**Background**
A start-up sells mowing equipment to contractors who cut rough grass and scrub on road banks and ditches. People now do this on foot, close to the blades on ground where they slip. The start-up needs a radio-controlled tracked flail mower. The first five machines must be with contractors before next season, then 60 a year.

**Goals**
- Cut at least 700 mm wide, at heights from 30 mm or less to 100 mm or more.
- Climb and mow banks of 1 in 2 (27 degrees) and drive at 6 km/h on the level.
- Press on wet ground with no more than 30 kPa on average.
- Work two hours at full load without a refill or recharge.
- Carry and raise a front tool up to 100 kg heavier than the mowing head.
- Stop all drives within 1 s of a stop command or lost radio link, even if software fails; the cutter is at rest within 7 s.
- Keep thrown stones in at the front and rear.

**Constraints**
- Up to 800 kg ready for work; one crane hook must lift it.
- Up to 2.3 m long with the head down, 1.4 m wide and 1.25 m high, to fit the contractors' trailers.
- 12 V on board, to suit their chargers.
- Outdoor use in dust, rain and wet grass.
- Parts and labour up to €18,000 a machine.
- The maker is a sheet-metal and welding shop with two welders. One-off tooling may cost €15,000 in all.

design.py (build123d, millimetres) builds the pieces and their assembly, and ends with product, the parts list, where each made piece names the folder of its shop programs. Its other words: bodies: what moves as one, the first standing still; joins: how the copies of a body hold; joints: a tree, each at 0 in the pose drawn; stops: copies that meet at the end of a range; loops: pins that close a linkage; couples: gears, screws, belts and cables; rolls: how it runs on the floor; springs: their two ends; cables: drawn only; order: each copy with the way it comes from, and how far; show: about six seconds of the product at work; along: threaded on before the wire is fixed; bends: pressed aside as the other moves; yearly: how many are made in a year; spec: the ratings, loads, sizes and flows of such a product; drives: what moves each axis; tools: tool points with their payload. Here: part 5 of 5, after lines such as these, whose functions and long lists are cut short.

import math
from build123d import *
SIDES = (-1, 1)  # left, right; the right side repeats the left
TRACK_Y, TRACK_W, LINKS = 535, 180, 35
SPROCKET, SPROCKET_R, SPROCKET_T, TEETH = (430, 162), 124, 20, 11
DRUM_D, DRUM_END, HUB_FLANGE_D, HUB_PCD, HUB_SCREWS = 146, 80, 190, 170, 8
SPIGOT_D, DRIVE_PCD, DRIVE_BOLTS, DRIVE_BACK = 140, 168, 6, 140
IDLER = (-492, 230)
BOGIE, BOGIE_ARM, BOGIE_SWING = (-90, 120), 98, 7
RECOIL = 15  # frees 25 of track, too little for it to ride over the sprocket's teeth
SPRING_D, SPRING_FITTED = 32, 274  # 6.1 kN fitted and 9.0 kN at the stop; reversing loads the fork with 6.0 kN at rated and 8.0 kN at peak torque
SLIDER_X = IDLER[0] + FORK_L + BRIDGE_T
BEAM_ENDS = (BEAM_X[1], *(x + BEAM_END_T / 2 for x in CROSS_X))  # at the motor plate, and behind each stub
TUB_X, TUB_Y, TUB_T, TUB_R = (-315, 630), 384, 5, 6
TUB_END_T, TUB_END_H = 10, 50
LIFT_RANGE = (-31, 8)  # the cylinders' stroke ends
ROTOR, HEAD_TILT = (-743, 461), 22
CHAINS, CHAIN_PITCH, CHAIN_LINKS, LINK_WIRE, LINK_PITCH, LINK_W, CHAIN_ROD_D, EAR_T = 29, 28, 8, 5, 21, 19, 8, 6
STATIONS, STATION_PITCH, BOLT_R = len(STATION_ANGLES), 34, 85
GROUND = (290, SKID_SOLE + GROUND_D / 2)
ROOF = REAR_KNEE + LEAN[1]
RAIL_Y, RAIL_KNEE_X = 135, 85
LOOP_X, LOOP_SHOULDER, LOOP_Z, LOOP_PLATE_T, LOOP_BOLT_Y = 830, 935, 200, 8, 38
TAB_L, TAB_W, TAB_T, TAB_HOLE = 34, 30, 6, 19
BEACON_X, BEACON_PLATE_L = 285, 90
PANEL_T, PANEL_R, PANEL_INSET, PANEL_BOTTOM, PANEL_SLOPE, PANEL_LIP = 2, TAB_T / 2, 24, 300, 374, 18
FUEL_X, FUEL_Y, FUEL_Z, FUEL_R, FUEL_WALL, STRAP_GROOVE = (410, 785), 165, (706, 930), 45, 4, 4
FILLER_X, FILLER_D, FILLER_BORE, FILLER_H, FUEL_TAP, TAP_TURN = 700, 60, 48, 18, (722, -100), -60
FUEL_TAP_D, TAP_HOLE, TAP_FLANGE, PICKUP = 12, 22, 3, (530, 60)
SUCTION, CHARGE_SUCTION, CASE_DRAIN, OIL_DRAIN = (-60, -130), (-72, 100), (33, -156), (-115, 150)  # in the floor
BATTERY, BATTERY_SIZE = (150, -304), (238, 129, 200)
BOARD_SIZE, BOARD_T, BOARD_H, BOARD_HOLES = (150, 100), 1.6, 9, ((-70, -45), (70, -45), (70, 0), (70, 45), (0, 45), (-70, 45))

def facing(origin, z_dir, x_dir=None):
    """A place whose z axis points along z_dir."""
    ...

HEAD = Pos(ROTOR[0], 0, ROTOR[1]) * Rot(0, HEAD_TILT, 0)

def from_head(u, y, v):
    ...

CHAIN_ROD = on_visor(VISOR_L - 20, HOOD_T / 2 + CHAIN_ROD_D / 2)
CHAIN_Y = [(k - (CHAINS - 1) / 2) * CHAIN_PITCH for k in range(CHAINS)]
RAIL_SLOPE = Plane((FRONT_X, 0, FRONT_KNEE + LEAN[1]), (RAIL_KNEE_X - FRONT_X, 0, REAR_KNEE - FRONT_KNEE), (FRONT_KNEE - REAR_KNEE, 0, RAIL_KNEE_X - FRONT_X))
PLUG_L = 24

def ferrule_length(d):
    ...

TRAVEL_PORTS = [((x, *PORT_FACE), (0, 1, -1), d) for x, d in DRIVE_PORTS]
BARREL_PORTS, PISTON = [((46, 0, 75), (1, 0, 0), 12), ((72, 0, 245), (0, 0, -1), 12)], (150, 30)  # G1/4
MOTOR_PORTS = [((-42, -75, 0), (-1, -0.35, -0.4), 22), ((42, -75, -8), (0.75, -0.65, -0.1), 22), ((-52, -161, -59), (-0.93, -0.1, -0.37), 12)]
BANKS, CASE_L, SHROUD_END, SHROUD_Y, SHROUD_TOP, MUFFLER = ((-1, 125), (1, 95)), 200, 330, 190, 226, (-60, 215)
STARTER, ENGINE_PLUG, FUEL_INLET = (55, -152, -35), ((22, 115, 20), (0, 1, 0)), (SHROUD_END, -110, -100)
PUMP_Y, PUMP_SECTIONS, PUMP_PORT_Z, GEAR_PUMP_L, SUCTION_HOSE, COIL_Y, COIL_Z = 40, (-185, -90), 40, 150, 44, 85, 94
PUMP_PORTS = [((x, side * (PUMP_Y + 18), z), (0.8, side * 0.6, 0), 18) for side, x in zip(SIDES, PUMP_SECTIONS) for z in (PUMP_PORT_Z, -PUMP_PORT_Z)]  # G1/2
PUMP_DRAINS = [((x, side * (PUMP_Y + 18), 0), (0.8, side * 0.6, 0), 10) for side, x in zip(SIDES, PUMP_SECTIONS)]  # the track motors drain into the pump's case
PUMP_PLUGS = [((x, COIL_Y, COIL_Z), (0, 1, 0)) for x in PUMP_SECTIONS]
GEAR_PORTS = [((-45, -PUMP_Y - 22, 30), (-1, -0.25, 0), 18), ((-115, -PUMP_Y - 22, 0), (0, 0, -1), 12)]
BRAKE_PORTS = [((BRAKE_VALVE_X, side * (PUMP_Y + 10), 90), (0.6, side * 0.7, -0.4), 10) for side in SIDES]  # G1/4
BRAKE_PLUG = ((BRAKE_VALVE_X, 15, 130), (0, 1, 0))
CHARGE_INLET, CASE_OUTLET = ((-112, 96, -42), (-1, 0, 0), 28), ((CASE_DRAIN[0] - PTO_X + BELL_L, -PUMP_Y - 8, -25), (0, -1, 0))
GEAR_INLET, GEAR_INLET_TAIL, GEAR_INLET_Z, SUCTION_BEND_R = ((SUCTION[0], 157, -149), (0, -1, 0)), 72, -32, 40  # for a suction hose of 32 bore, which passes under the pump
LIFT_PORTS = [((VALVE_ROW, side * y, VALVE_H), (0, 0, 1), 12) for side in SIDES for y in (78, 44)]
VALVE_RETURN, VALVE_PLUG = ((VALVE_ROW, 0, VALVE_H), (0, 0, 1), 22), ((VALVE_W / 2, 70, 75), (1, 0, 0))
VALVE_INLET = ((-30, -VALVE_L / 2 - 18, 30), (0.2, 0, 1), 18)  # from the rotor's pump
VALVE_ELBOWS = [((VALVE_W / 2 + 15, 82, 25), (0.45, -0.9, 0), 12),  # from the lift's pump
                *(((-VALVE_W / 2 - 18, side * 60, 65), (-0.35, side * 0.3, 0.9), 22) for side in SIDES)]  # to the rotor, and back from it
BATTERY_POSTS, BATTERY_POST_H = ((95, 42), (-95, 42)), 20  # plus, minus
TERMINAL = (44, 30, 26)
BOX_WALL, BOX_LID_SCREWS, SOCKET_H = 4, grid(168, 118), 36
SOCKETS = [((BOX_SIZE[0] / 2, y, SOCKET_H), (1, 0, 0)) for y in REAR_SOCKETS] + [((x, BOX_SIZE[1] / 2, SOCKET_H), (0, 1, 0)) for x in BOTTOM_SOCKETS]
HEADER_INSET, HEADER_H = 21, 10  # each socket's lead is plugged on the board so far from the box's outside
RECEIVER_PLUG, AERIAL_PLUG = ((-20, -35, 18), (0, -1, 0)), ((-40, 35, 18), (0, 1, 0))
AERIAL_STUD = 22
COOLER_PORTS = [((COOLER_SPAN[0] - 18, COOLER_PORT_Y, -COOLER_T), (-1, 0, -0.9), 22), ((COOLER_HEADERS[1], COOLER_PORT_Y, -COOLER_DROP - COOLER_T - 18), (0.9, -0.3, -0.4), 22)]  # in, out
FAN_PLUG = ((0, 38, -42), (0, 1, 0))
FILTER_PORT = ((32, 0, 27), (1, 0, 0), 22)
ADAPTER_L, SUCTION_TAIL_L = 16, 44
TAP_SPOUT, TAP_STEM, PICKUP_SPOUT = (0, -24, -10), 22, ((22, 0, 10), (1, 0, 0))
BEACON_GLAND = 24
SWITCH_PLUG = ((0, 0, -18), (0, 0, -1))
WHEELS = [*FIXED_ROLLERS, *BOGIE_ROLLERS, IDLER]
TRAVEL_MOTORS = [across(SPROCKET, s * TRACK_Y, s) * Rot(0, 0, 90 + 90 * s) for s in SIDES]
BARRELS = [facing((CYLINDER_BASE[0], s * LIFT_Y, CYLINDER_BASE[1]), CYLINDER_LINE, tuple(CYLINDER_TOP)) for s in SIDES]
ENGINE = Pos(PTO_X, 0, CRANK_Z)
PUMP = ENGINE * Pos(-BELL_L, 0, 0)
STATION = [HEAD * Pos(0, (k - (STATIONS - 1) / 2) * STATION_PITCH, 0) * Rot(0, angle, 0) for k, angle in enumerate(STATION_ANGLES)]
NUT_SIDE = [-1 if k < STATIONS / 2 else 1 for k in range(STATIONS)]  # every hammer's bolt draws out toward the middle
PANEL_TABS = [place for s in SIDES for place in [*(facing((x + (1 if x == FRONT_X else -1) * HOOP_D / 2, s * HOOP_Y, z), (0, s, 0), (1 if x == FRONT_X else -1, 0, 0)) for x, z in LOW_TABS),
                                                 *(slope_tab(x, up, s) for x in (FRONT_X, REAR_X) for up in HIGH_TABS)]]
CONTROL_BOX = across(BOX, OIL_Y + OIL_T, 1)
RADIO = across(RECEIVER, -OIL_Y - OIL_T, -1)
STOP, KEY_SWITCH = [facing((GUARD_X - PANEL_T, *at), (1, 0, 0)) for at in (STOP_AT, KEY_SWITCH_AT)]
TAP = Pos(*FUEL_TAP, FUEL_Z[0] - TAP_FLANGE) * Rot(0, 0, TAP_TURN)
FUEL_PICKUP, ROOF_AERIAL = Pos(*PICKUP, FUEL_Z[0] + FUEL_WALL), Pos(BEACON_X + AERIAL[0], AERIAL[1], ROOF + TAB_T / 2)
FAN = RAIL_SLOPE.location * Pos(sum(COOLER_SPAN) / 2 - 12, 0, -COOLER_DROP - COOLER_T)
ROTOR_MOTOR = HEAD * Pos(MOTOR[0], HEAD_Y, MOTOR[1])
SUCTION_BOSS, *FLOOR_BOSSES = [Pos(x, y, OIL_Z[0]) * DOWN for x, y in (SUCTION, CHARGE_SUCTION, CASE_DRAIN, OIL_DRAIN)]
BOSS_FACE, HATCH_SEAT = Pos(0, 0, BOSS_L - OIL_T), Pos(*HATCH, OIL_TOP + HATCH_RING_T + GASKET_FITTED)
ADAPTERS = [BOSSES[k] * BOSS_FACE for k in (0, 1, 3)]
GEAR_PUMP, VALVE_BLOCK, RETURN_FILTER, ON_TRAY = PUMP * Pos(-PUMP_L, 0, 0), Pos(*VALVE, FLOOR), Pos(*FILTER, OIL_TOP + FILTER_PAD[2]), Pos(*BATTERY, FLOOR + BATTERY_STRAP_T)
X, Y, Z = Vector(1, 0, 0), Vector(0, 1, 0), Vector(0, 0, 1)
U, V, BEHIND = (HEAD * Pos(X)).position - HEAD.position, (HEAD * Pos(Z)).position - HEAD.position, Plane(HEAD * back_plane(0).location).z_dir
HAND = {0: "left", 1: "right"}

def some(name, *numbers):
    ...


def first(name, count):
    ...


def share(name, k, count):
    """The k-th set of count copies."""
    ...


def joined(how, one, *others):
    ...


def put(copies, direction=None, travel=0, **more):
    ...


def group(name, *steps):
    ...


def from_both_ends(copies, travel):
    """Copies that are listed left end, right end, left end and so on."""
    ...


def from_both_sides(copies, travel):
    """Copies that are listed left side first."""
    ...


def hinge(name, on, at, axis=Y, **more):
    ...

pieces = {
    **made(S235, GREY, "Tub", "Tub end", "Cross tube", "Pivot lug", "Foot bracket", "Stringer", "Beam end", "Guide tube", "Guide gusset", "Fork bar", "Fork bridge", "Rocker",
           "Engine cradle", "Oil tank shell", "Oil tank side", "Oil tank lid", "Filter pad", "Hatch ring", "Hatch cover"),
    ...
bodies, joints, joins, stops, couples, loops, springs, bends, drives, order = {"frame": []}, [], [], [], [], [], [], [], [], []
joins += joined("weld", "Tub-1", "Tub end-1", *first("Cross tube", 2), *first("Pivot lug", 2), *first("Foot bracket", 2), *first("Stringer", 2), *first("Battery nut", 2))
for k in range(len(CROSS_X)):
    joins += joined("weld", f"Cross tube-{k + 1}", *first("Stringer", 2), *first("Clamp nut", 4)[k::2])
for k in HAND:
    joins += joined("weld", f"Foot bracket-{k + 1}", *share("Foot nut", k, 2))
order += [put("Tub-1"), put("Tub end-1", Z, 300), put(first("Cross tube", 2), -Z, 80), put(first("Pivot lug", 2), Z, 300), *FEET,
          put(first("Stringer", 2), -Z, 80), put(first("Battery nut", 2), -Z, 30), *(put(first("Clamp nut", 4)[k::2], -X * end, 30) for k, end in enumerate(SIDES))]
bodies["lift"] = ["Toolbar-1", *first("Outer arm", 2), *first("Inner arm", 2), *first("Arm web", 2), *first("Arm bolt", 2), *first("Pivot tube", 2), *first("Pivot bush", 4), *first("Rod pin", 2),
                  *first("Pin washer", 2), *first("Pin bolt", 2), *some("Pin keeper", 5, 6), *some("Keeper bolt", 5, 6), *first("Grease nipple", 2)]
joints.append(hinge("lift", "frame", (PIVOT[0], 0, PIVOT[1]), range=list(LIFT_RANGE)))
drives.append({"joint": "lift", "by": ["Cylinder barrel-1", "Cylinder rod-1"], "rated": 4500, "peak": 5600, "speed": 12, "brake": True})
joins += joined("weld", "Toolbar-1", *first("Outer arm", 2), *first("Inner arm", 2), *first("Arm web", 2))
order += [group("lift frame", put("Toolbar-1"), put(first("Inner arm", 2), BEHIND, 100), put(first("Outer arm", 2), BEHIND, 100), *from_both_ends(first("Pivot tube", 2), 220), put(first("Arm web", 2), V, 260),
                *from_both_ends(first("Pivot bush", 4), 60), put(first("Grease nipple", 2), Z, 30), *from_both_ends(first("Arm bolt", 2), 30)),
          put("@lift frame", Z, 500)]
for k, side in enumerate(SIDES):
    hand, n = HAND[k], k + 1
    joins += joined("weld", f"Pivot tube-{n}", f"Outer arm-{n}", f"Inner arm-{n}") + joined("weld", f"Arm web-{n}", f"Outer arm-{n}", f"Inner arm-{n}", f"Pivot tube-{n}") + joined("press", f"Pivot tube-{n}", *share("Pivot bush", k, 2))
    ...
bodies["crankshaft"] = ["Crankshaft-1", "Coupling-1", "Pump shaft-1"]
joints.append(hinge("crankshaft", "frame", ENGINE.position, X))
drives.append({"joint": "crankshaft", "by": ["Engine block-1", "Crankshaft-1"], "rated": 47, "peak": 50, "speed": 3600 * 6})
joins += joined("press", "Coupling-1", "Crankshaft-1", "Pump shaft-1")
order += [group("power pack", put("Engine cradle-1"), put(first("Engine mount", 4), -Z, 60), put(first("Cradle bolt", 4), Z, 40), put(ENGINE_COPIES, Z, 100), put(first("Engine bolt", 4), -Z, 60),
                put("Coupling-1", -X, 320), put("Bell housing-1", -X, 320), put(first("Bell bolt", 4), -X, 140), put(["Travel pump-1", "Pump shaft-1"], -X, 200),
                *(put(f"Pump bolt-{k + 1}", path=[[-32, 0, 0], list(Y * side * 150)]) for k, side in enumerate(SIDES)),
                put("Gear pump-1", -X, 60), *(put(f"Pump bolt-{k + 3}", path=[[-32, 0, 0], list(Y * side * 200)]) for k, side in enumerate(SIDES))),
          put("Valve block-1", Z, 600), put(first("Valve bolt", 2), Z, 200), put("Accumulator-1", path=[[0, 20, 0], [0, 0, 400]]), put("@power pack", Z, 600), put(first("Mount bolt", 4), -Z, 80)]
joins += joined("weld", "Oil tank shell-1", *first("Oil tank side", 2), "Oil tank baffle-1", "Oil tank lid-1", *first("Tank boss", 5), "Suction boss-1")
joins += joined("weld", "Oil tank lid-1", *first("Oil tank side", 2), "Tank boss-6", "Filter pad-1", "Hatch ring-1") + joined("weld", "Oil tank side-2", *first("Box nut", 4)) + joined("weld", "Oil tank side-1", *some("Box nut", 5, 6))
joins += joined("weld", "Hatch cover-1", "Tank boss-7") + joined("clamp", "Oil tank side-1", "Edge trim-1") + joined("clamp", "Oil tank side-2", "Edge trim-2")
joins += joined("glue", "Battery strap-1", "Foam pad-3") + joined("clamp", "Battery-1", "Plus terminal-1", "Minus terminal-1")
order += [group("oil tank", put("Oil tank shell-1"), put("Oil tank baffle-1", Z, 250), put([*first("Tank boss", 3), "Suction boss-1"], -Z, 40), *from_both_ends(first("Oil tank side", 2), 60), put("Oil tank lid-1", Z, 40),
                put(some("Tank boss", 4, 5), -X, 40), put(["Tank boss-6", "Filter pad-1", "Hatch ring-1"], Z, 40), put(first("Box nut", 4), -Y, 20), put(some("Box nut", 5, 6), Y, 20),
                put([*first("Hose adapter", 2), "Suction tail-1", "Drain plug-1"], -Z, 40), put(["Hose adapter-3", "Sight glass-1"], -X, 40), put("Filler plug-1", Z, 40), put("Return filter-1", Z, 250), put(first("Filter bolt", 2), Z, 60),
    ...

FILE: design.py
# Cage
joins += joined("weld", "Front hoop-1", *first("Roof rail", 2), *first("Foot plate", 2), *some("Tapped tab", 1, 4, 5, 8, 11, 12, 15, 16, 17, 18))

joins += joined("weld", "Rear hoop-1", *first("Roof rail", 2), *first("Rear loop", 2), *first("Cage gusset", 2), *some("Tapped tab", 2, 3, 6, 7, 9, 10, 13, 14))
joins += joined("weld", "Eye bar-1", "Lifting eye-1", *first("Eye wedge", 2)) + joined("rests", "Fuel pickup-1", "Fuel tank-1") + joined("press", "Rear hoop-1", *first("Tube plug", 2))
joins += joined("weld", "Fuel tank-1", "Filler neck-1", "Tap boss-1")  # spin welds
joins += joined("glue", "Front hanger-1", "Foam pad-1") + joined("glue", "Rear hanger-1", "Foam pad-2")
for k in HAND:
    joins += joined("weld", f"Roof rail-{k + 1}", f"Eye wedge-{k + 1}", "Beacon plate-1", "Front hanger-1", *share("Plain tab", k + 2, 2))
    joins += joined("weld", f"Rear loop-{k + 1}", f"Loop plate-{k + 1}", "Rear hanger-1", *share("Plain tab", k, 2))
order += [group("cage", put("Rear hoop-1"), put(first("Roof rail", 2), -X, 60), put("Front hoop-1", -RAIL_SLOPE.x_dir, 60), put(first("Rear loop", 2), X, 60), put(first("Loop plate", 2), -X, 40),
                put(first("Foot plate", 2), -Z, 40), put(first("Tube plug", 2), -Z, 40), put(first("Cage gusset", 2), -X, 60), put(first("Eye wedge", 2), Z, 40), put("Eye bar-1", Z, 40), put("Lifting eye-1", Z, 40), put("Beacon plate-1", Z, 60),
                put(["Front hanger-1", "Rear hanger-1"], -Z, 80), *(put(first("Tapped tab", 14)[7 * k + a:7 * k + b], Plane(PANEL_TABS[7 * k + a]).z_dir, 60) for k in HAND for a, b in ((0, 3), (3, 7))),
                put(some("Tapped tab", 15, 16, 17, 18), -X, 60),
                put(first("Plain tab", 4), -X, 40), put(share("Plain tab", 1, 4), Z, 60),
                group("fuel tank", put("Fuel tank-1"), put("Tap boss-1", -Z, 30), put("Filler neck-1", Z, 30), put("Fuel tap-1", -Z, 40),
                      put("Fuel pickup-1", path=[[0, 0, 60], [FILLER_X - PICKUP[0] - 4, -PICKUP[1], 0], [0, 0, 260]]), put(["Fuel cap-1", "Cap gasket-1"], Z, 30)),
                put(first("Foam pad", 2), -Z, 40), put("@fuel tank", path=[[0, 0, -60], [-450, 0, 0], [0, 0, -600]]),
                put(first("Tank strap", 2), -Z, 260), put(first("Hanger bolt", 4), Z, 40), put(first("Hanger nut", 4), -Z, 40),
                put(["Oil cooler-1", "Cooler fan-1"], -RAIL_SLOPE.z_dir, 150), put(first("Cooler bolt", 4), RAIL_SLOPE.z_dir, 40), put(["Beacon-1", "Aerial-1"], Z, 60), put([*first("Beacon bolt", 2), "Aerial nut-1"], -Z, 40),
                put("Rear guard-1", path=[[-20, 0, 0], [0, 0, -40], [-400, 0, 0], [0, 0, -600]]), put(first("Guard bolt", 4), X, 40), put(first("Guard nut", 4), -X, 40),
                put(["Stop button-1", "Key switch-1"], X, 60), put(first("Switch nut", 2), -X, 60)),
          put("@cage", X, 1100), *[put(share("Foot bolt", k, 2), path=[[0, 0, 40], list(Y * side * 80)]) for k, side in enumerate(SIDES)],
          *[put(share("Gusset bolt", k, 2), -Y * side, 40) for k, side in enumerate(SIDES)], put(first("Loop bolt", 4), X, 40),
          put("Front cover-1", -X, 80), put(some("Panel bolt", 15, 16, 17, 18), -X, 40)]

# Track units
WHEEL_NAMES = ("front roller", "rear roller", "front bogie roller", "rear bogie roller", "idler")
for k, side in enumerate(SIDES):
    hand, n, y, out = HAND[k], k + 1, side * TRACK_Y, Y * side
    wheels, axles = [*share("Track roller", k, 4), f"Idler-{n}"], [*share("Long axle", k, 2), *share("Short axle", k, 3)]
    collars = [*(share("Long collar", 2 * k + w, 2) for w in range(2)), *(share("Short collar", 3 * k + w, 2) for w in range(3))]
    bodies[f"{hand} sprocket"] = [f"Travel hub-{n}", f"Sprocket-{n}", *share("Sprocket screw", k, HUB_SCREWS)]
    bodies[f"{hand} fork"] = [*share("Fork bar", k, 2), f"Fork bridge-{n}", f"Fork slider-{n}", *share("Cage pin", k, 2), *share("Idler bolt", k, 2)]
    bodies[f"{hand} bogie"] = [*share("Rocker", k, 2), f"Rocker tube-{n}", *share("Rocker bush", k, 2), *share("Bogie bolt", k, 4), f"Grease nipple-{2 + n}"]
    joints += [hinge(f"{hand} sprocket", "frame", (SPROCKET[0], y, SPROCKET[1])), hinge(f"{hand} bogie", "frame", (BOGIE[0], y, BOGIE[1]), range=[-BOGIE_SWING, BOGIE_SWING]),
               {"name": f"{hand} fork", "type": "slide", "on": "frame", "moves": f"{hand} fork", "at": [IDLER[0], y, IDLER[1]], "axis": list(X), "range": [0, RECOIL]}]  # the sprung travel; the rod's nuts set the fork 50 back and 25 forward besides
    stops += [{"joint": f"{hand} fork", "at": 0, "between": [f"Cage pin-{2 * n}", f"Spring sleeve-{n}"]}, {"joint": f"{hand} fork", "at": RECOIL, "between": [f"Fork slider-{n}", f"Spring sleeve-{n}"]},
              *({"joint": f"{hand} bogie", "at": end * BOGIE_SWING, "between": [f"Rocker-{2 * n}", f"Track beam-{n}"]} for end in SIDES)]
    springs.append({"copy": f"Recoil spring-{n}", "from": ["frame", [SLIDER_X + SPRING_FITTED, y, IDLER[1]]], "to": [f"{hand} fork", [SLIDER_X, y, IDLER[1]]]})
    drives.append({"joint": f"{hand} sprocket", "by": [f"Travel motor-{n}", f"Travel hub-{n}"], "rated": 450, "peak": 600, "speed": 150 * 6, "brake": True})
    bends += [[f"Track-{n}", wheel] for wheel in wheels[2:4]]
    joins += joined("weld", f"Track beam-{n}", *share("Beam end", k, len(BEAM_ENDS)), f"Motor plate-{n}", *share("Track stub", k, 2), f"Guide tube-{n}", *share("Guide gusset", k, 4), f"Rod lug-{n}") + joined("weld", f"Guide tube-{n}", *share("Guide gusset", k, 4))
    joins += joined("weld", f"Fork bridge-{n}", *share("Fork bar", k, 2), f"Fork slider-{n}") + joined("weld", f"Rocker tube-{n}", *share("Rocker", k, 2)) + joined("press", f"Rocker tube-{n}", *share("Rocker bush", k, 2))
    joins += joined("press", f"Fork slider-{n}", *share("Cage pin", k, 2))
    wheel_groups = []
    for w, (name, carrier, (x, z)) in enumerate(zip(WHEEL_NAMES, ("frame", "frame", f"{hand} bogie", f"{hand} bogie", f"{hand} fork"), WHEELS)):
        inner, outer = share("Inner ring", 5 * k + w, 2), share("Outer ring", 5 * k + w, 2)
        bodies[f"{hand} {name}"] = [wheels[w], *outer]
        bodies[carrier] += [axles[w], *inner, *collars[w]]
        joints.append(hinge(f"{hand} {name}", carrier, (x, y, z)))
        couples.append({"follows": f"{hand} {name}", "drive": f"{hand} sprocket", "between": [wheels[w], f"Sprocket-{n}"], "belt": f"Track-{n}"})
        joins += joined("press", wheels[w], *outer)  # the inner rings slide on, and the bolts clamp them through the collars
        wheel_groups.append(group(f"{hand} {name}", put(wheels[w]), put(axles[w], Y, 120), *(put(rings, Y * end, 50) for end, rings in zip(SIDES, zip(inner, outer))), *from_both_ends(collars[w], 30)))
    order += [group(f"{hand} track unit", put(f"Track beam-{n}"), put(share("Beam end", k, len(BEAM_ENDS)), -Z, 120), put(f"Motor plate-{n}", -out, 40), put(share("Track stub", k, 2), -out, 40), put(f"Guide tube-{n}", Z, 40),
                    put([*share("Guide gusset", k, 4), f"Rod lug-{n}"], Z, 70),
                    group(f"{hand} fork", put(f"Fork bridge-{n}"), put(f"Fork slider-{n}", X, 40), put(share("Fork bar", k, 2), -X, 40), wheel_groups[4], put(f"@{hand} idler", -X, 140),
                          *from_both_ends(share("Idler bolt", k, 2), 40), put(f"Recoil spring-{n}", X, 300), put(f"Spring sleeve-{n}", X, 60), put(share("Cage pin", k, 2), Z, 50)),  # a press holds the spring while the pins go in
                    group(f"{hand} tension rod", put(f"Tension rod-{n}"), put(f"Tension nut-{4 * k + 2}", -X, 300), put(f"Tension nut-{4 * k + 1}", -X, 300), put(f"Tension nut-{4 * k + 3}", X, 80)),
                    put(f"@{hand} tension rod", -X, 750), put(f"Tension nut-{4 * k + 4}", X, 60), put(f"@{hand} fork", -X, 380),
                    group(f"{hand} bogie", put(f"Rocker tube-{n}"), *from_both_ends(share("Rocker", k, 2), 30), *from_both_ends(share("Rocker bush", k, 2), 40), put(f"Rocker pin-{n}", Y, 130), put(f"Grease nipple-{2 + n}", -Z, 30),
                          *wheel_groups[2:4], put([f"@{hand} front bogie roller"], -Z, 130), put([f"@{hand} rear bogie roller"], -Z, 130), *from_both_ends(share("Bogie bolt", k, 4), 40)),
                    put(f"@{hand} bogie", -Z, 140), *wheel_groups[:2], put(f"@{hand} front roller", -Z, 140), put(f"@{hand} rear roller", -Z, 140), *from_both_ends(share("Beam bolt", k, 6), 40),
                    put([f"Travel motor-{n}", f"Travel hub-{n}"], out, 220), put(share("Drive bolt", k, DRIVE_BOLTS), -out, 90), put(f"Sprocket-{n}", out, 110), put(share("Sprocket screw", k, HUB_SCREWS), out, 110),
                    put(f"Track-{n}", in_place="wound")),  # it is endless, and is levered over the idler with the rod backed off
              put(f"@{hand} track unit", out, 400), put(f"Port block-{n}", path=[list(-out * 40), [0, 0, 200]]), put(share("Port screw", k, 2), path=[list(-out * 120), [0, 0, 200]])]
for n, end in enumerate(SIDES * 2, 1):  # each cross bolt is a pin, and its lock nut only snug; the clamp screw takes up the stub's play
    order += [put(f"Stub bolt-{n}", X * end, 100), put(f"Stub nut-{n}", -X * end, 40),
              group(f"clamp screw {n}", put(f"Clamp bolt-{n}"), put(f"Jam nut-{n}", X * end, 40)), put(f"@clamp screw {n}", -X * end, 40)]

# Flail head
CASING = ["Left end plate-1", "Right end plate-1", "Head hood-1", "Head back-1", *first("Hitch cheek", 2), "Hose shelf-1", "Hood doubler-1", "Tower rib-1", *first("Cover post", 2), "Jack lug-1"]
bodies["lift"] += [*CASING, *first("Hitch bolt", 6), *first("Hitch nut", 6), "Visor-1", *first("Visor bolt", 4), *first("Visor nut", 4), *first("Chain ear", 2),
                   "Chain rod-1", *first("Chain nut", 2), "Left skid-1", "Right skid-1", *first("Runner", 2), *first("Skid bolt", 6),
                   "Bearing strap-1", *first("Strap bolt", 2), "Bearing cap-1", "Cap ring-1", "Locating ring-1", *first("Bearing housing", 2), *first("Housing screw", 4), "Bearing cover-1", *first("Cover screw", 4),
                   *first("Rotor outer ring", 2), *first("Rotor seal", 2), "Belt-1", "Rotor motor-1", "Jack screw-1", "Jack nut-1",
                   *first("Motor washer", 4), *first("Motor bolt", 4), "Belt cover-1", *first("Cover bolt", 2), "Roller axle-1", *some("Inner ring", 21, 22), *some("Long collar", 9, 10), *first("Roller bracket", 2), *first("Roller bolt", 2),
                   *first("Bracket bolt", 4), "Rear flap-1", "Flap strip-1", *first("Flap bolt", 4), *first("Flap nut", 4)]
bodies["rotor"] = ["Rotor tube-1", "Idle stub-1", "Drive stub-1", *first("Balance weight", 2), *first("Rotor lug", 2 * STATIONS), *first("Hammer bush", STATIONS), *first("Hammer bolt", STATIONS), *first("Hammer nut", STATIONS), *first("Rotor inner ring", 2),
                   "Pulley spacer-1", "Key-1", "Pulley-1", "Pulley washer-1", "Pulley bolt-1"]
bodies["rotor motor"], bodies["ground roller"] = ["Motor shaft-1", "Pulley-2", "Pulley washer-2", "Pulley bolt-2"], ["Roller tube-1", *first("Roller hub", 2), *some("Outer ring", 21, 22)]
joints += [hinge("rotor", "lift", HEAD.position), hinge("rotor motor", "lift", ROTOR_MOTOR.position), hinge("ground roller", "lift", from_head(GROUND[0], 0, GROUND[1]))]  # the roller's four heights are bolted, and no joint
couples.append({"follows": "rotor", "drive": "rotor motor", "between": ["Pulley-1", "Pulley-2"], "belt": "Belt-1"})
drives.append({"joint": "rotor motor", "by": ["Rotor motor-1", "Motor shaft-1"], "rated": 36, "peak": 43, "speed": 3000 * 6})
for k, place in enumerate(STATION):
    bodies[f"hammer {k + 1}"] = [f"Hammer-{k + 1}"]
    joints.append(hinge(f"hammer {k + 1}", "rotor", (place * Pos(BOLT_R, 0, 0)).position, slack=True))
for k, y in enumerate(CHAIN_Y, 1):
    bodies[f"chain {k}"] = [f"Chain-{k}"]
    joints.append(hinge(f"chain {k}", "lift", from_head(CHAIN_ROD[0], y, CHAIN_ROD[1]), slack=True))
joins += joined("weld", "Head hood-1", *CASING[:2], "Head back-1", "Hood doubler-1") + joined("weld", "Head back-1", *CASING[:2], *first("Hitch cheek", 2), "Hose shelf-1", *first("Hitch nut", 6))
joins += joined("weld", "Hood doubler-1", "Tower rib-1") + joined("weld", "Visor-1", *first("Chain ear", 2))
joins += joined("weld", "Right end plate-1", "Tower rib-1", *first("Cover post", 2), "Jack lug-1") + joined("weld", "Left skid-1", "Runner-1") + joined("weld", "Right skid-1", "Runner-2")
joins += joined("weld", "Rotor tube-1", "Idle stub-1", "Drive stub-1", *first("Rotor lug", 2 * STATIONS), *first("Balance weight", 2)) + joined("weld", "Roller tube-1", *first("Roller hub", 2))
joins += joined("rests", "Rotor outer ring-1", "Bearing housing-1")  # free to slide between the cap and the housing's shoulder
for k, journal in enumerate(("Idle stub-1", "Drive stub-1")):
    joins += joined("press", f"Rotor inner ring-{k + 1}", journal) + joined("press", f"Bearing housing-{k + 1}", f"Rotor seal-{k + 1}") + joined("press", f"Roller hub-{k + 1}", f"Outer ring-{21 + k}")
OUTWARD = [Plane(place).x_dir for place in STATION]
OUTERMOST_FIRST = sorted(zip(range(1, STATIONS + 1), OUTWARD, NUT_SIDE), key=lambda station: -abs(2 * station[0] - STATIONS - 1))
order += [group("head", put("Head back-1"), put(first("Hitch nut", 6), -BEHIND, 40), put("Head hood-1", -U, 80), *from_both_ends(first("Hitch cheek", 2), 60), *from_both_ends(CASING[:2], 40),
                put("Hood doubler-1", path=[list(-U * 100), list(V * 260)]), put(["Hose shelf-1", "Tower rib-1"], V, 260), put([*first("Cover post", 2), "Jack lug-1"], Y, 30),
                group("rotor", put("Rotor tube-1"), put("Idle stub-1", -Y, 80), put("Drive stub-1", Y, 80), *(put(share("Rotor lug", k, 2), outward, 60) for k, outward in enumerate(OUTWARD)),
                      *from_both_ends(first("Balance weight", 2), 120),  # the journals are ground once all is welded, and the rotor is balanced with its hammers on
                      *(step for n, outward, side in OUTERMOST_FIRST for step in (
                          group(f"hammer {n}", put(f"Hammer-{n}"), put(f"Hammer bush-{n}", Y, 90)), put(f"@hammer {n}", outward, 60),
                          put(f"Hammer bolt-{n}", path=[[0, -100 * side, 0], list(outward * 150)]), put(f"Hammer nut-{n}", path=[[0, 28 * side, 0], list(outward * 150)]))),
                      *(step for k, end in enumerate(SIDES) for step in (
                          group(f"{HAND[k]} housing", put(f"Bearing housing-{k + 1}"), put(f"Rotor seal-{k + 1}", -Y * end, 30), *([put("Locating ring-1", Y, 50)] if end > 0 else [])),
                          put(f"@{HAND[k]} housing", Y * end, 120),
                          put([f"Rotor inner ring-{k + 1}", f"Rotor outer ring-{k + 1}"], Y * end, 100)))),
                put("@rotor", -V, 360), put("Bearing cover-1", Y, 90), put(first("Cover screw", 4), Y, 90), put("Cap ring-1", -Y, 30), put("Bearing cap-1", -Y, 30), put(first("Housing screw", 4), -Y, 40),
                put("Bearing strap-1", -Y, 30), put(first("Strap bolt", 2), -Y, 40),
                *(step for k, hand in HAND.items() for step in (group(f"{hand} skid", put(f"{hand.title()} skid-1"), put(f"Runner-{k + 1}", -V, 70)), put(f"@{hand} skid", -V, 80))),
                *from_both_sides(first("Skid bolt", 6), 40),
                put("Rear flap-1", U, 140), put("Flap strip-1", U, 140), put(first("Flap bolt", 4), U, 140), put(first("Flap nut", 4), path=[list(-U * 20), list(-V * 250)]),
                group("ground roller", put("Roller tube-1"), *from_both_ends(first("Roller hub", 2), 50), put("Roller axle-1", Y, 860),
                      *(put([f"Inner ring-{21 + k}", f"Outer ring-{21 + k}"], Y * end, 50) for k, end in enumerate(SIDES)), *from_both_ends(some("Long collar", 9, 10), 30),
                      *from_both_ends(first("Roller bracket", 2), 30), *from_both_ends(first("Roller bolt", 2), 40)),
                put("@ground roller", -V, 160), *from_both_sides(first("Bracket bolt", 4), 40),
                put(["Rotor motor-1", "Motor shaft-1"], -Y, 120), put(first("Motor washer", 4), Y, 90), put(first("Motor bolt", 4), Y, 90),
                group("jack screw", put("Jack screw-1"), put("Jack nut-1", V, 100)), put("@jack screw", -V, 100), put("Pulley spacer-1", Y, 90), put("Key-1", U, 30), put(first("Pulley", 2), Y, 70),
                put(first("Pulley washer", 2), Y, 40), put(first("Pulley bolt", 2), Y, 40), put("Belt-1", in_place="wound"),  # it is laid on with the motor slid down; the jack screw tensions it, and a key through the pulley then tightens the motor's screws
                put("Belt cover-1", Y, 90), put(first("Cover bolt", 2), Y, 30),
                group("visor", put("Visor-1"), *from_both_ends(first("Chain ear", 2), 30)), put("@visor", -U, 60), put(first("Visor bolt", 4), -U, 40), put(first("Visor nut", 4), path=[list(U * 20), list(-V * 300)]),
                put(first("Chain", CHAINS), -Z, 60), put("Chain rod-1", -Y, 900), *from_both_ends(first("Chain nut", 2), 30)),
          put("@head", -U, 500), *(put(share("Hitch bolt", row, 3), path=[list(BEHIND * 100), [0, 0, 700]]) for row in (1, 0))]

# Panels
order += [*(put(panel, path=[list(Y * side * 30), [0, 0, 60], list(Y * side * 400)]) for side, panel in zip(SIDES, ("Left panel-1", "Right panel-1"))),
          *(put(first("Panel bolt", 14)[7 * k + a:7 * k + b], Plane(PANEL_TABS[7 * k + a]).z_dir, 30) for k in HAND for a, b in ((0, 3), (3, 7)))]


def mouth(place, start, direction, length=0, body="frame"):
    """Where a hose or a cable leaves a fitting, and the way it leaves."""
    plane = Plane(place * facing(start, direction))
    return [body, list(plane.origin + plane.z_dir * length), list(plane.z_dir)]


def hose_end(place, port, body="frame"):
    return mouth(place, *port[:2], ferrule_length(port[2]), body)


def on_head(*point, heading=None):
    return ["lift", list(point), *([list(Vector(heading).normalized())] if heading else [])]


def on_barrel(hand, *point):
    return [f"{hand} barrel", list(point)]


def run(d, start, *points, finish="black rubber"):
    """A hose or cable from one mouth, through the points, into the mouth that is listed last."""
    *between, (body, end, out) = points
    return {"d": d, "finish": finish, "through": [start, *(p if isinstance(p, list) else ["frame", list(p)] for p in between), [body, end, [-v for v in out]]]}


def from_box(d, socket, *points, aside=0, **more):
    """A cable from its plug on the control box."""
    return run(d, mouth(CONTROL_BOX * Pos(aside, 0, 0), *SOCKETS[socket], PLUG_L), *points, **more)


def inner_lead(spot, out):
    """The loose cores from a keyed header on the board to a socket in the box's wall."""
    header = Vector(*spot[:2], BOARD_H + BOARD_T + HEADER_H) - Vector(out) * HEADER_INSET
    return run(3, mouth(CONTROL_BOX, header, Z), mouth(CONTROL_BOX, spot, -Vector(out), BOX_WALL))


HERE, HOSE_GREY, LEAD_RED = Location(), "#77736a plastic", "red plastic"
TANK_MOUTHS, SUCTION_MOUTH = [mouth(place, (0, 0, 0), Z, ADAPTER_L) for place in ADAPTERS], mouth(SUCTION_BOSS * BOSS_FACE, (0, 0, 0), Z, SUCTION_TAIL_L)
POST_TOPS = [Vector(*post, BATTERY_SIZE[2] + TERMINAL[2] / 2) for post in BATTERY_POSTS]
STOP_PLUG, KEY_PLUG = STOP * Pos(0, 0, PANEL_T), KEY_SWITCH * Pos(0, 0, PANEL_T)

# Oil, tracks: two closed circuits of 25 L/min drive them at 7 km/h, on filtered charge oil; their leakage goes through the pump's case to the left half of the tank.
# Oil, rotor and lift: the gear pump draws 47 L/min from that half at 1 m/s. 40 L/min turn the rotor at about 3000 rpm, and 7 L/min lift the head in 3 s.
# All of it returns through the valve block, the cooler and the filter, whether the rotor runs or not. Switched off, the rotor pumps against 120 bar (23 Nm) and stops in 6 s;
# its motor then draws from the block's tank gallery, behind the brake valve, and has no check valve of its own, which would bypass the brake.
# Hoses in the frame, with their tightest bend as laid and (the least allowed): suction, SAE 100R4, 205 (203); charge suction, 100R4, 127 (125); rotor supply, 2SC, 130 (90); lift supply, 1SC, 100 (75);
# tracks, 2SC, 95 (90); pump case, 1SC, 95 (90); to and from the cooler, 2TE, 130 (90); cylinders, 100R7, 40 over the whole stroke (35).
# The rotor's return, pressure and drain hoses are tied at the hose shelf only. From there 890, 620 and 1000 hang free, for spans of 590, 540 and 670 at most over the cylinders' whole stroke.
# Supply: battery 12 V 45 Ah, charged with 17 A by the engine. Its plus post feeds the starter (150 A, 25 mm2) and, through a 30 A fuse and the key switch, the board (J1, 4 mm2).
# Rails on the board: +12V, 25 A fuse and surge diode, for fan, beacon, receiver and starter solenoid; +12V_SAFE, behind the 16 A relay K1, for the engine and three feeds; +5V, 0.1 A, from U1, for controller and CAN.
# Feeds: travel (Q15, 5 A fuse), rotor (Q17, 3 A) and lift (Q19, 3 A) each have a high-side switch that is on only with a command, and each coil a low-side switch, so one earth fault
# or one shorted transistor starts nothing. The controller reads each feed back, on and off, and drops K1 if it finds either.
# Stop, two channels that need no software: the coils of K1 and K3 are each fed through a contact of the stop button (J4, 4 cores) and a stop contact of the receiver (J7), which opens
# on the transmitter's stop or on loss of the link. K1 drops every coil, so the pumps centre, the rotor is braked, the track brakes close and the fuel is shut off; K3 earths the ignition.
# Track motors: two pump coils a side, 1.2 A, on Q1 to Q4 (J5 left, J6 right, 3 cores each).
# Track brakes: the release valve, 1.2 A, on Q8 (J11, 2 cores), sends charge oil to both only while a stick is off centre; without current the springs hold.
# Rotor motor and lift cylinders: three valve coils, 1.5 A, on Q5 to Q7 (J3, 6 cores).
# Engine (J2, 6 cores): starter solenoid 4 A on relay K2 (7.5 A fuse), fuel solenoid and governor 1 A (3 A fuse), the governor's PWM input on Q14, ignition stop, oil switch to an input.
# Fan 5 A on Q9 (7.5 A fuse), with the cooler's temperature switch between an input and the board's earth (J8, 4 cores). Beacon 0.5 A on Q10 (2 A fuse; J9, 2 cores).
# Receiver 0.25 A, CAN and stop contacts (J7, 8 cores); its aerial stands on the roof. The TVS array D18 clamps both CAN lines at J7.
# The axes have no encoders: the operator closes the loop by eye. All cores from the board are 1 mm2, but the supply's and the receiver's, which has a 0.5 A fuse.
cables = [
    run(22, hose_end(ROTOR_MOTOR, MOTOR_PORTS[0], "lift"), on_head(-810, 255, 805), on_head(-750, 155, 760), on_head(-660, 30, 745), on_head(-560, -155, 750), on_head(-445, -240, 725), on_head(-310, -175, 735, heading=(0.5, 1.2, 0.3)), hose_end(VALVE_BLOCK, VALVE_ELBOWS[2]), finish=HOSE_GREY),  # rotor return
    run(22, hose_end(ROTOR_MOTOR, MOTOR_PORTS[1], "lift"), on_head(-530, 220, 755), on_head(-500, 95, 745), on_head(-445, -65, 680, heading=(0.4, -2.1, -0.7)), hose_end(VALVE_BLOCK, VALVE_ELBOWS[1]), finish=HOSE_GREY),  # rotor pressure
    run(12, hose_end(ROTOR_MOTOR, MOTOR_PORTS[2], "lift"), on_head(-825, 205, 760), on_head(-760, 125, 735), on_head(-625, -85, 735), on_head(-565, -220, 750), on_head(-410, -295, 740), on_head(-320, -160, 760, heading=(1, 1, 0.6)), (-390, 135, 515), (-325, 160, 505), (-255, 118, 530), TANK_MOUTHS[2]),  # rotor drain
    run(22, hose_end(VALVE_BLOCK, VALVE_RETURN), (-215, -25, 455), (-180, -65, 605), (-180, -90, 760), hose_end(RAIL_SLOPE.location, COOLER_PORTS[0]), finish=HOSE_GREY),  # valves to cooler
    run(22, hose_end(RAIL_SLOPE.location, COOLER_PORTS[1]), (279, -116, 918), (343, -87, 890), (379, -24, 846), (367, 43, 806), (315, 95, 779), hose_end(RETURN_FILTER, FILTER_PORT)),  # cooler to filter
    run(SUCTION_HOSE, SUCTION_MOUTH, *((SUCTION[0], y, z) for y, z in ((-119, 362), (-89, 303), (-42, 256), (17, 226))), mouth(GEAR_PUMP, *GEAR_INLET, GEAR_INLET_TAIL)),  # suction of the gear pump
    run(28, TANK_MOUTHS[0], (-61, 100, 405), (-32, 99, 362), (13, 97, 332), hose_end(PUMP, CHARGE_INLET)),  # suction of the charge pump
    run(18, mouth(PUMP, *CASE_OUTLET), (33, -105, 355), (33, -144, 398), TANK_MOUTHS[1]),  # pump case to tank
    run(18, hose_end(GEAR_PUMP, GEAR_PORTS[0]), (-170, -95, 375), (-240, -110, 300), hose_end(VALVE_BLOCK, VALVE_INLET)),  # rotor supply
    run(12, hose_end(GEAR_PUMP, GEAR_PORTS[1]), (-116, -49, 262), (-129, -9, 216), hose_end(VALVE_BLOCK, VALVE_ELBOWS[0])),  # lift supply
    run(12, hose_end(BARRELS[0], BARREL_PORTS[0], "left barrel"), on_barrel("left", -105, -310, 555), on_barrel("left", -135, -290, 585), (-245, -200, 485), (-200, -125, 430), hose_end(VALVE_BLOCK, LIFT_PORTS[0])),  # left cylinder, piston side to tank
    run(12, hose_end(BARRELS[0], BARREL_PORTS[1], "left barrel"), on_barrel("left", -195, -300, 515), (-210, -200, 455), (-215, -110, 400), hose_end(VALVE_BLOCK, LIFT_PORTS[1])),  # left cylinder, rod side
    run(12, hose_end(BARRELS[1], BARREL_PORTS[0], "right barrel"), on_barrel("right", -105, 310, 555), on_barrel("right", -135, 290, 585), (-245, 200, 485), (-200, 125, 430), hose_end(VALVE_BLOCK, LIFT_PORTS[2])),  # right cylinder, piston side to tank
    run(12, hose_end(BARRELS[1], BARREL_PORTS[1], "right barrel"), on_barrel("right", -195, 300, 515), (-210, 200, 455), (-215, 110, 400), hose_end(VALVE_BLOCK, LIFT_PORTS[3])),  # right cylinder, rod side
    run(18, hose_end(PUMP, PUMP_PORTS[0]), (265, -160, 390), (415, -220, 350), (480, -265, 310), hose_end(TRAVEL_MOTORS[0], TRAVEL_PORTS[1])),  # left track, forward
    run(18, hose_end(PUMP, PUMP_PORTS[1]), (220, -165, 325), (330, -235, 320), hose_end(TRAVEL_MOTORS[0], TRAVEL_PORTS[0])),  # left track, back
    run(10, hose_end(PUMP, PUMP_DRAINS[0]), (250, -170, 355), (365, -245, 320), hose_end(TRAVEL_MOTORS[0], TRAVEL_PORTS[2])),  # left track, drain
    run(10, hose_end(PUMP, BRAKE_PORTS[0]), (335, -185, 395), (420, -260, 330), hose_end(TRAVEL_MOTORS[0], TRAVEL_PORTS[3])),  # left track, brake
    run(18, hose_end(PUMP, PUMP_PORTS[2]), (310, 160, 380), (415, 215, 345), (480, 265, 310), hose_end(TRAVEL_MOTORS[1], TRAVEL_PORTS[0])),  # right track, forward
    run(18, hose_end(PUMP, PUMP_PORTS[3]), (275, 155, 320), (345, 245, 310), hose_end(TRAVEL_MOTORS[1], TRAVEL_PORTS[1])),  # right track, back
    run(10, hose_end(PUMP, PUMP_DRAINS[1]), (300, 165, 350), (410, 255, 315), hose_end(TRAVEL_MOTORS[1], TRAVEL_PORTS[2])),  # right track, drain
    run(10, hose_end(PUMP, BRAKE_PORTS[1]), (325, 190, 385), (380, 255, 330), hose_end(TRAVEL_MOTORS[1], TRAVEL_PORTS[3])),  # right track, brake
    run(8, mouth(TAP, (0, 0, TAP_STEM), Z), (705, -75, 765), (655, -5, 755), (600, 45, 730), mouth(FUEL_PICKUP, *PICKUP_SPOUT)),  # fuel pick-up, long enough to reach every corner
    run(10, mouth(TAP, TAP_SPOUT, -Y), (645, -160, 685), (640, -195, 615), (675, -205, 530), (705, -210, 385), (760, -210, 295), (770, -150, 260), mouth(ENGINE, FUEL_INLET, X, 14)),  # fuel
    run(10, mouth(ON_TRAY, POST_TOPS[0], X, TERMINAL[0] / 2), (315, -240, 380), (365, -175, 340), mouth(ENGINE, STARTER, -X, 12), finish=LEAD_RED),  # starter
    run(10, mouth(ON_TRAY, POST_TOPS[1], X, TERMINAL[0] / 2), (165, -255, 410), (290, -220, 420), (375, -165, 395), mouth(ENGINE, (22, -115, 20), -Y)),  # earth strap
    run(6, mouth(ENGINE, (181, -SHROUD_Y - 6, -21), -Z), (565, -200, 275), (585, -185, 220), mouth(HERE, (TUB_X[1] - TUB_END_T - 2, -RAIL_Y - LOOP_BOLT_Y, LOOP_Z), -X)),  # bond from the engine to the tub
    run(4, mouth(ON_TRAY, POST_TOPS[0], Y, TERMINAL[1] / 2), (230, -190, 325), (220, -105, 275), (270, 100, 255), (410, 190, 230), (585, 180, 235), (725, 130, 250), (750, 100, 405), (745, 60, 600), mouth(KEY_PLUG * Pos(3, 0, 0), *SWITCH_PLUG, PLUG_L), finish=LEAD_RED),  # battery to key switch
    from_box(4, 9, (150, 240, 260), (290, 235, 225), (560, 215, 235), (725, 165, 265), (755, 85, 415), (740, 50, 595), mouth(KEY_PLUG * Pos(-3, 0, 0), *SWITCH_PLUG, PLUG_L), aside=3, finish=LEAD_RED),  # board, plus
    from_box(4, 9, (75, 190, 255), (55, 0, 225), (55, -200, 285), (55, -220, 360), mouth(ON_TRAY, POST_TOPS[1], Y, TERMINAL[1] / 2), aside=-3),  # board, minus

    from_box(8, 4, (-5, 200, 270), (-35, 125, 260), (-100, 80, 255), mouth(VALVE_BLOCK, *VALVE_PLUG, PLUG_L)),  # valve coils
    from_box(8, 5, (30, 185, 255), (35, 0, 230), (40, -205, 295), mouth(RADIO, *RECEIVER_PLUG, PLUG_L)),  # receiver
    from_box(6.5, 6, (45, 195, 275), (55, 145, 320), (65, 145, 425), mouth(PUMP, *PUMP_PLUGS[0], PLUG_L)),  # left pump coils
    from_box(6.5, 7, (75, 195, 275), (105, 145, 315), (145, 155, 420), mouth(PUMP, *PUMP_PLUGS[1], PLUG_L)),  # right pump coils
    from_box(6, 8, (80, 170, 260), (165, 125, 335), (215, 125, 435), mouth(PUMP, *BRAKE_PLUG, PLUG_L)),  # brake valve
    from_box(7, 0, (210, 260, 470), (180, 250, 570), (120, 210, 735), (50, 135, 825), mouth(FAN, *FAN_PLUG, PLUG_L)),  # fan
    from_box(6, 1, (205, 250, 430), (225, 230, 560), (225, 195, 700), (255, 105, 830), (280, 20, 910), mouth(Pos(BEACON_X, 0, ROOF + TAB_T / 2), (0, 0, -BEACON_GLAND), -Z)),  # beacon
    from_box(7, 3, (210, 255, 350), (330, 240, 250), (560, 215, 250), (730, 125, 240), (770, 40, 400), (735, -20, 560), mouth(STOP_PLUG, *SWITCH_PLUG, PLUG_L)),  # stop button
    from_box(8, 2, (225, 270, 390), (315, 255, 390), (375, 185, 390), mouth(ENGINE, *ENGINE_PLUG, PLUG_L)),  # engine
    run(5, mouth(RADIO, *AERIAL_PLUG, PLUG_L), (65, -210, 685), (175, -165, 810), (245, 5, 905), mouth(ROOF_AERIAL, (0, 0, -AERIAL_STUD), -Z)),  # aerial
    *[inner_lead(*socket) for socket in SOCKETS],
]


def head_at(angle):
    """The lift at that angle, with the chains hanging plumb."""
    return {"lift": angle, **{f"chain {k + 1}": -angle for k in range(CHAINS)}}


product = {
    "name": "Radio-controlled tracked flail mower",
    "yearly": 60,
    "pieces": pieces, "bodies": bodies, "joins": joins, "joints": joints, "stops": stops, "loops": loops, "couples": couples, "springs": springs, "bends": bends, "drives": drives,
    "rolls": {"along": [-1, 0, 0], "wheels": [[f"{hand} sprocket", f"Sprocket-{k + 1}"] for k, hand in HAND.items()]},
    "tools": [{"on": "Toolbar-1", "at": list(HEAD.position), "payload_kg": 100}],  # on top of the head's own weight, for a heavier front tool
    "cables": cables,
    "order": order,
    "show": [{"move": {**head_at(-HEAD_TILT), "crankshaft": 1080, "rotor motor": 720}, "seconds": 1.5},
             {"move": {"roll": 700, "crankshaft": 3600, "rotor motor": 3600}, "seconds": 2.5, "steady": True},
             {"move": {**head_at(LIFT_RANGE[1]), "crankshaft": 4680, "rotor motor": 4320}, "seconds": 1.5},
             {"move": {"roll": 0, **head_at(0), "crankshaft": 5760}, "seconds": 1.5}],
    "spec": {"grams": 660000, "size": [1985, 1250, 1080], "volts": 12,
             "loads": [{"on": "Lifting eye-1", "newtons": 7400, "way": [0, 0, 1]}, {"joint": "rotor", "newton_metres": 43}, {"on": "Roller tube-1", "newtons": 3400, "way": [0, 0, 1]}],
             "flows": [{"of": "oil", "bar": 0.3, "in": list(Vector(TANK_MOUTHS[1][1]) + Z * 2), "out": list(Vector(SUCTION_MOUTH[1]) + Z * 2), "bore": 16},
                       {"of": "petrol", "bar": 0.05, "in": [FILLER_X, 0, FUEL_Z[1] - 10], "out": mouth(TAP, TAP_SPOUT, Y, 2)[1], "bore": 4}]},
}
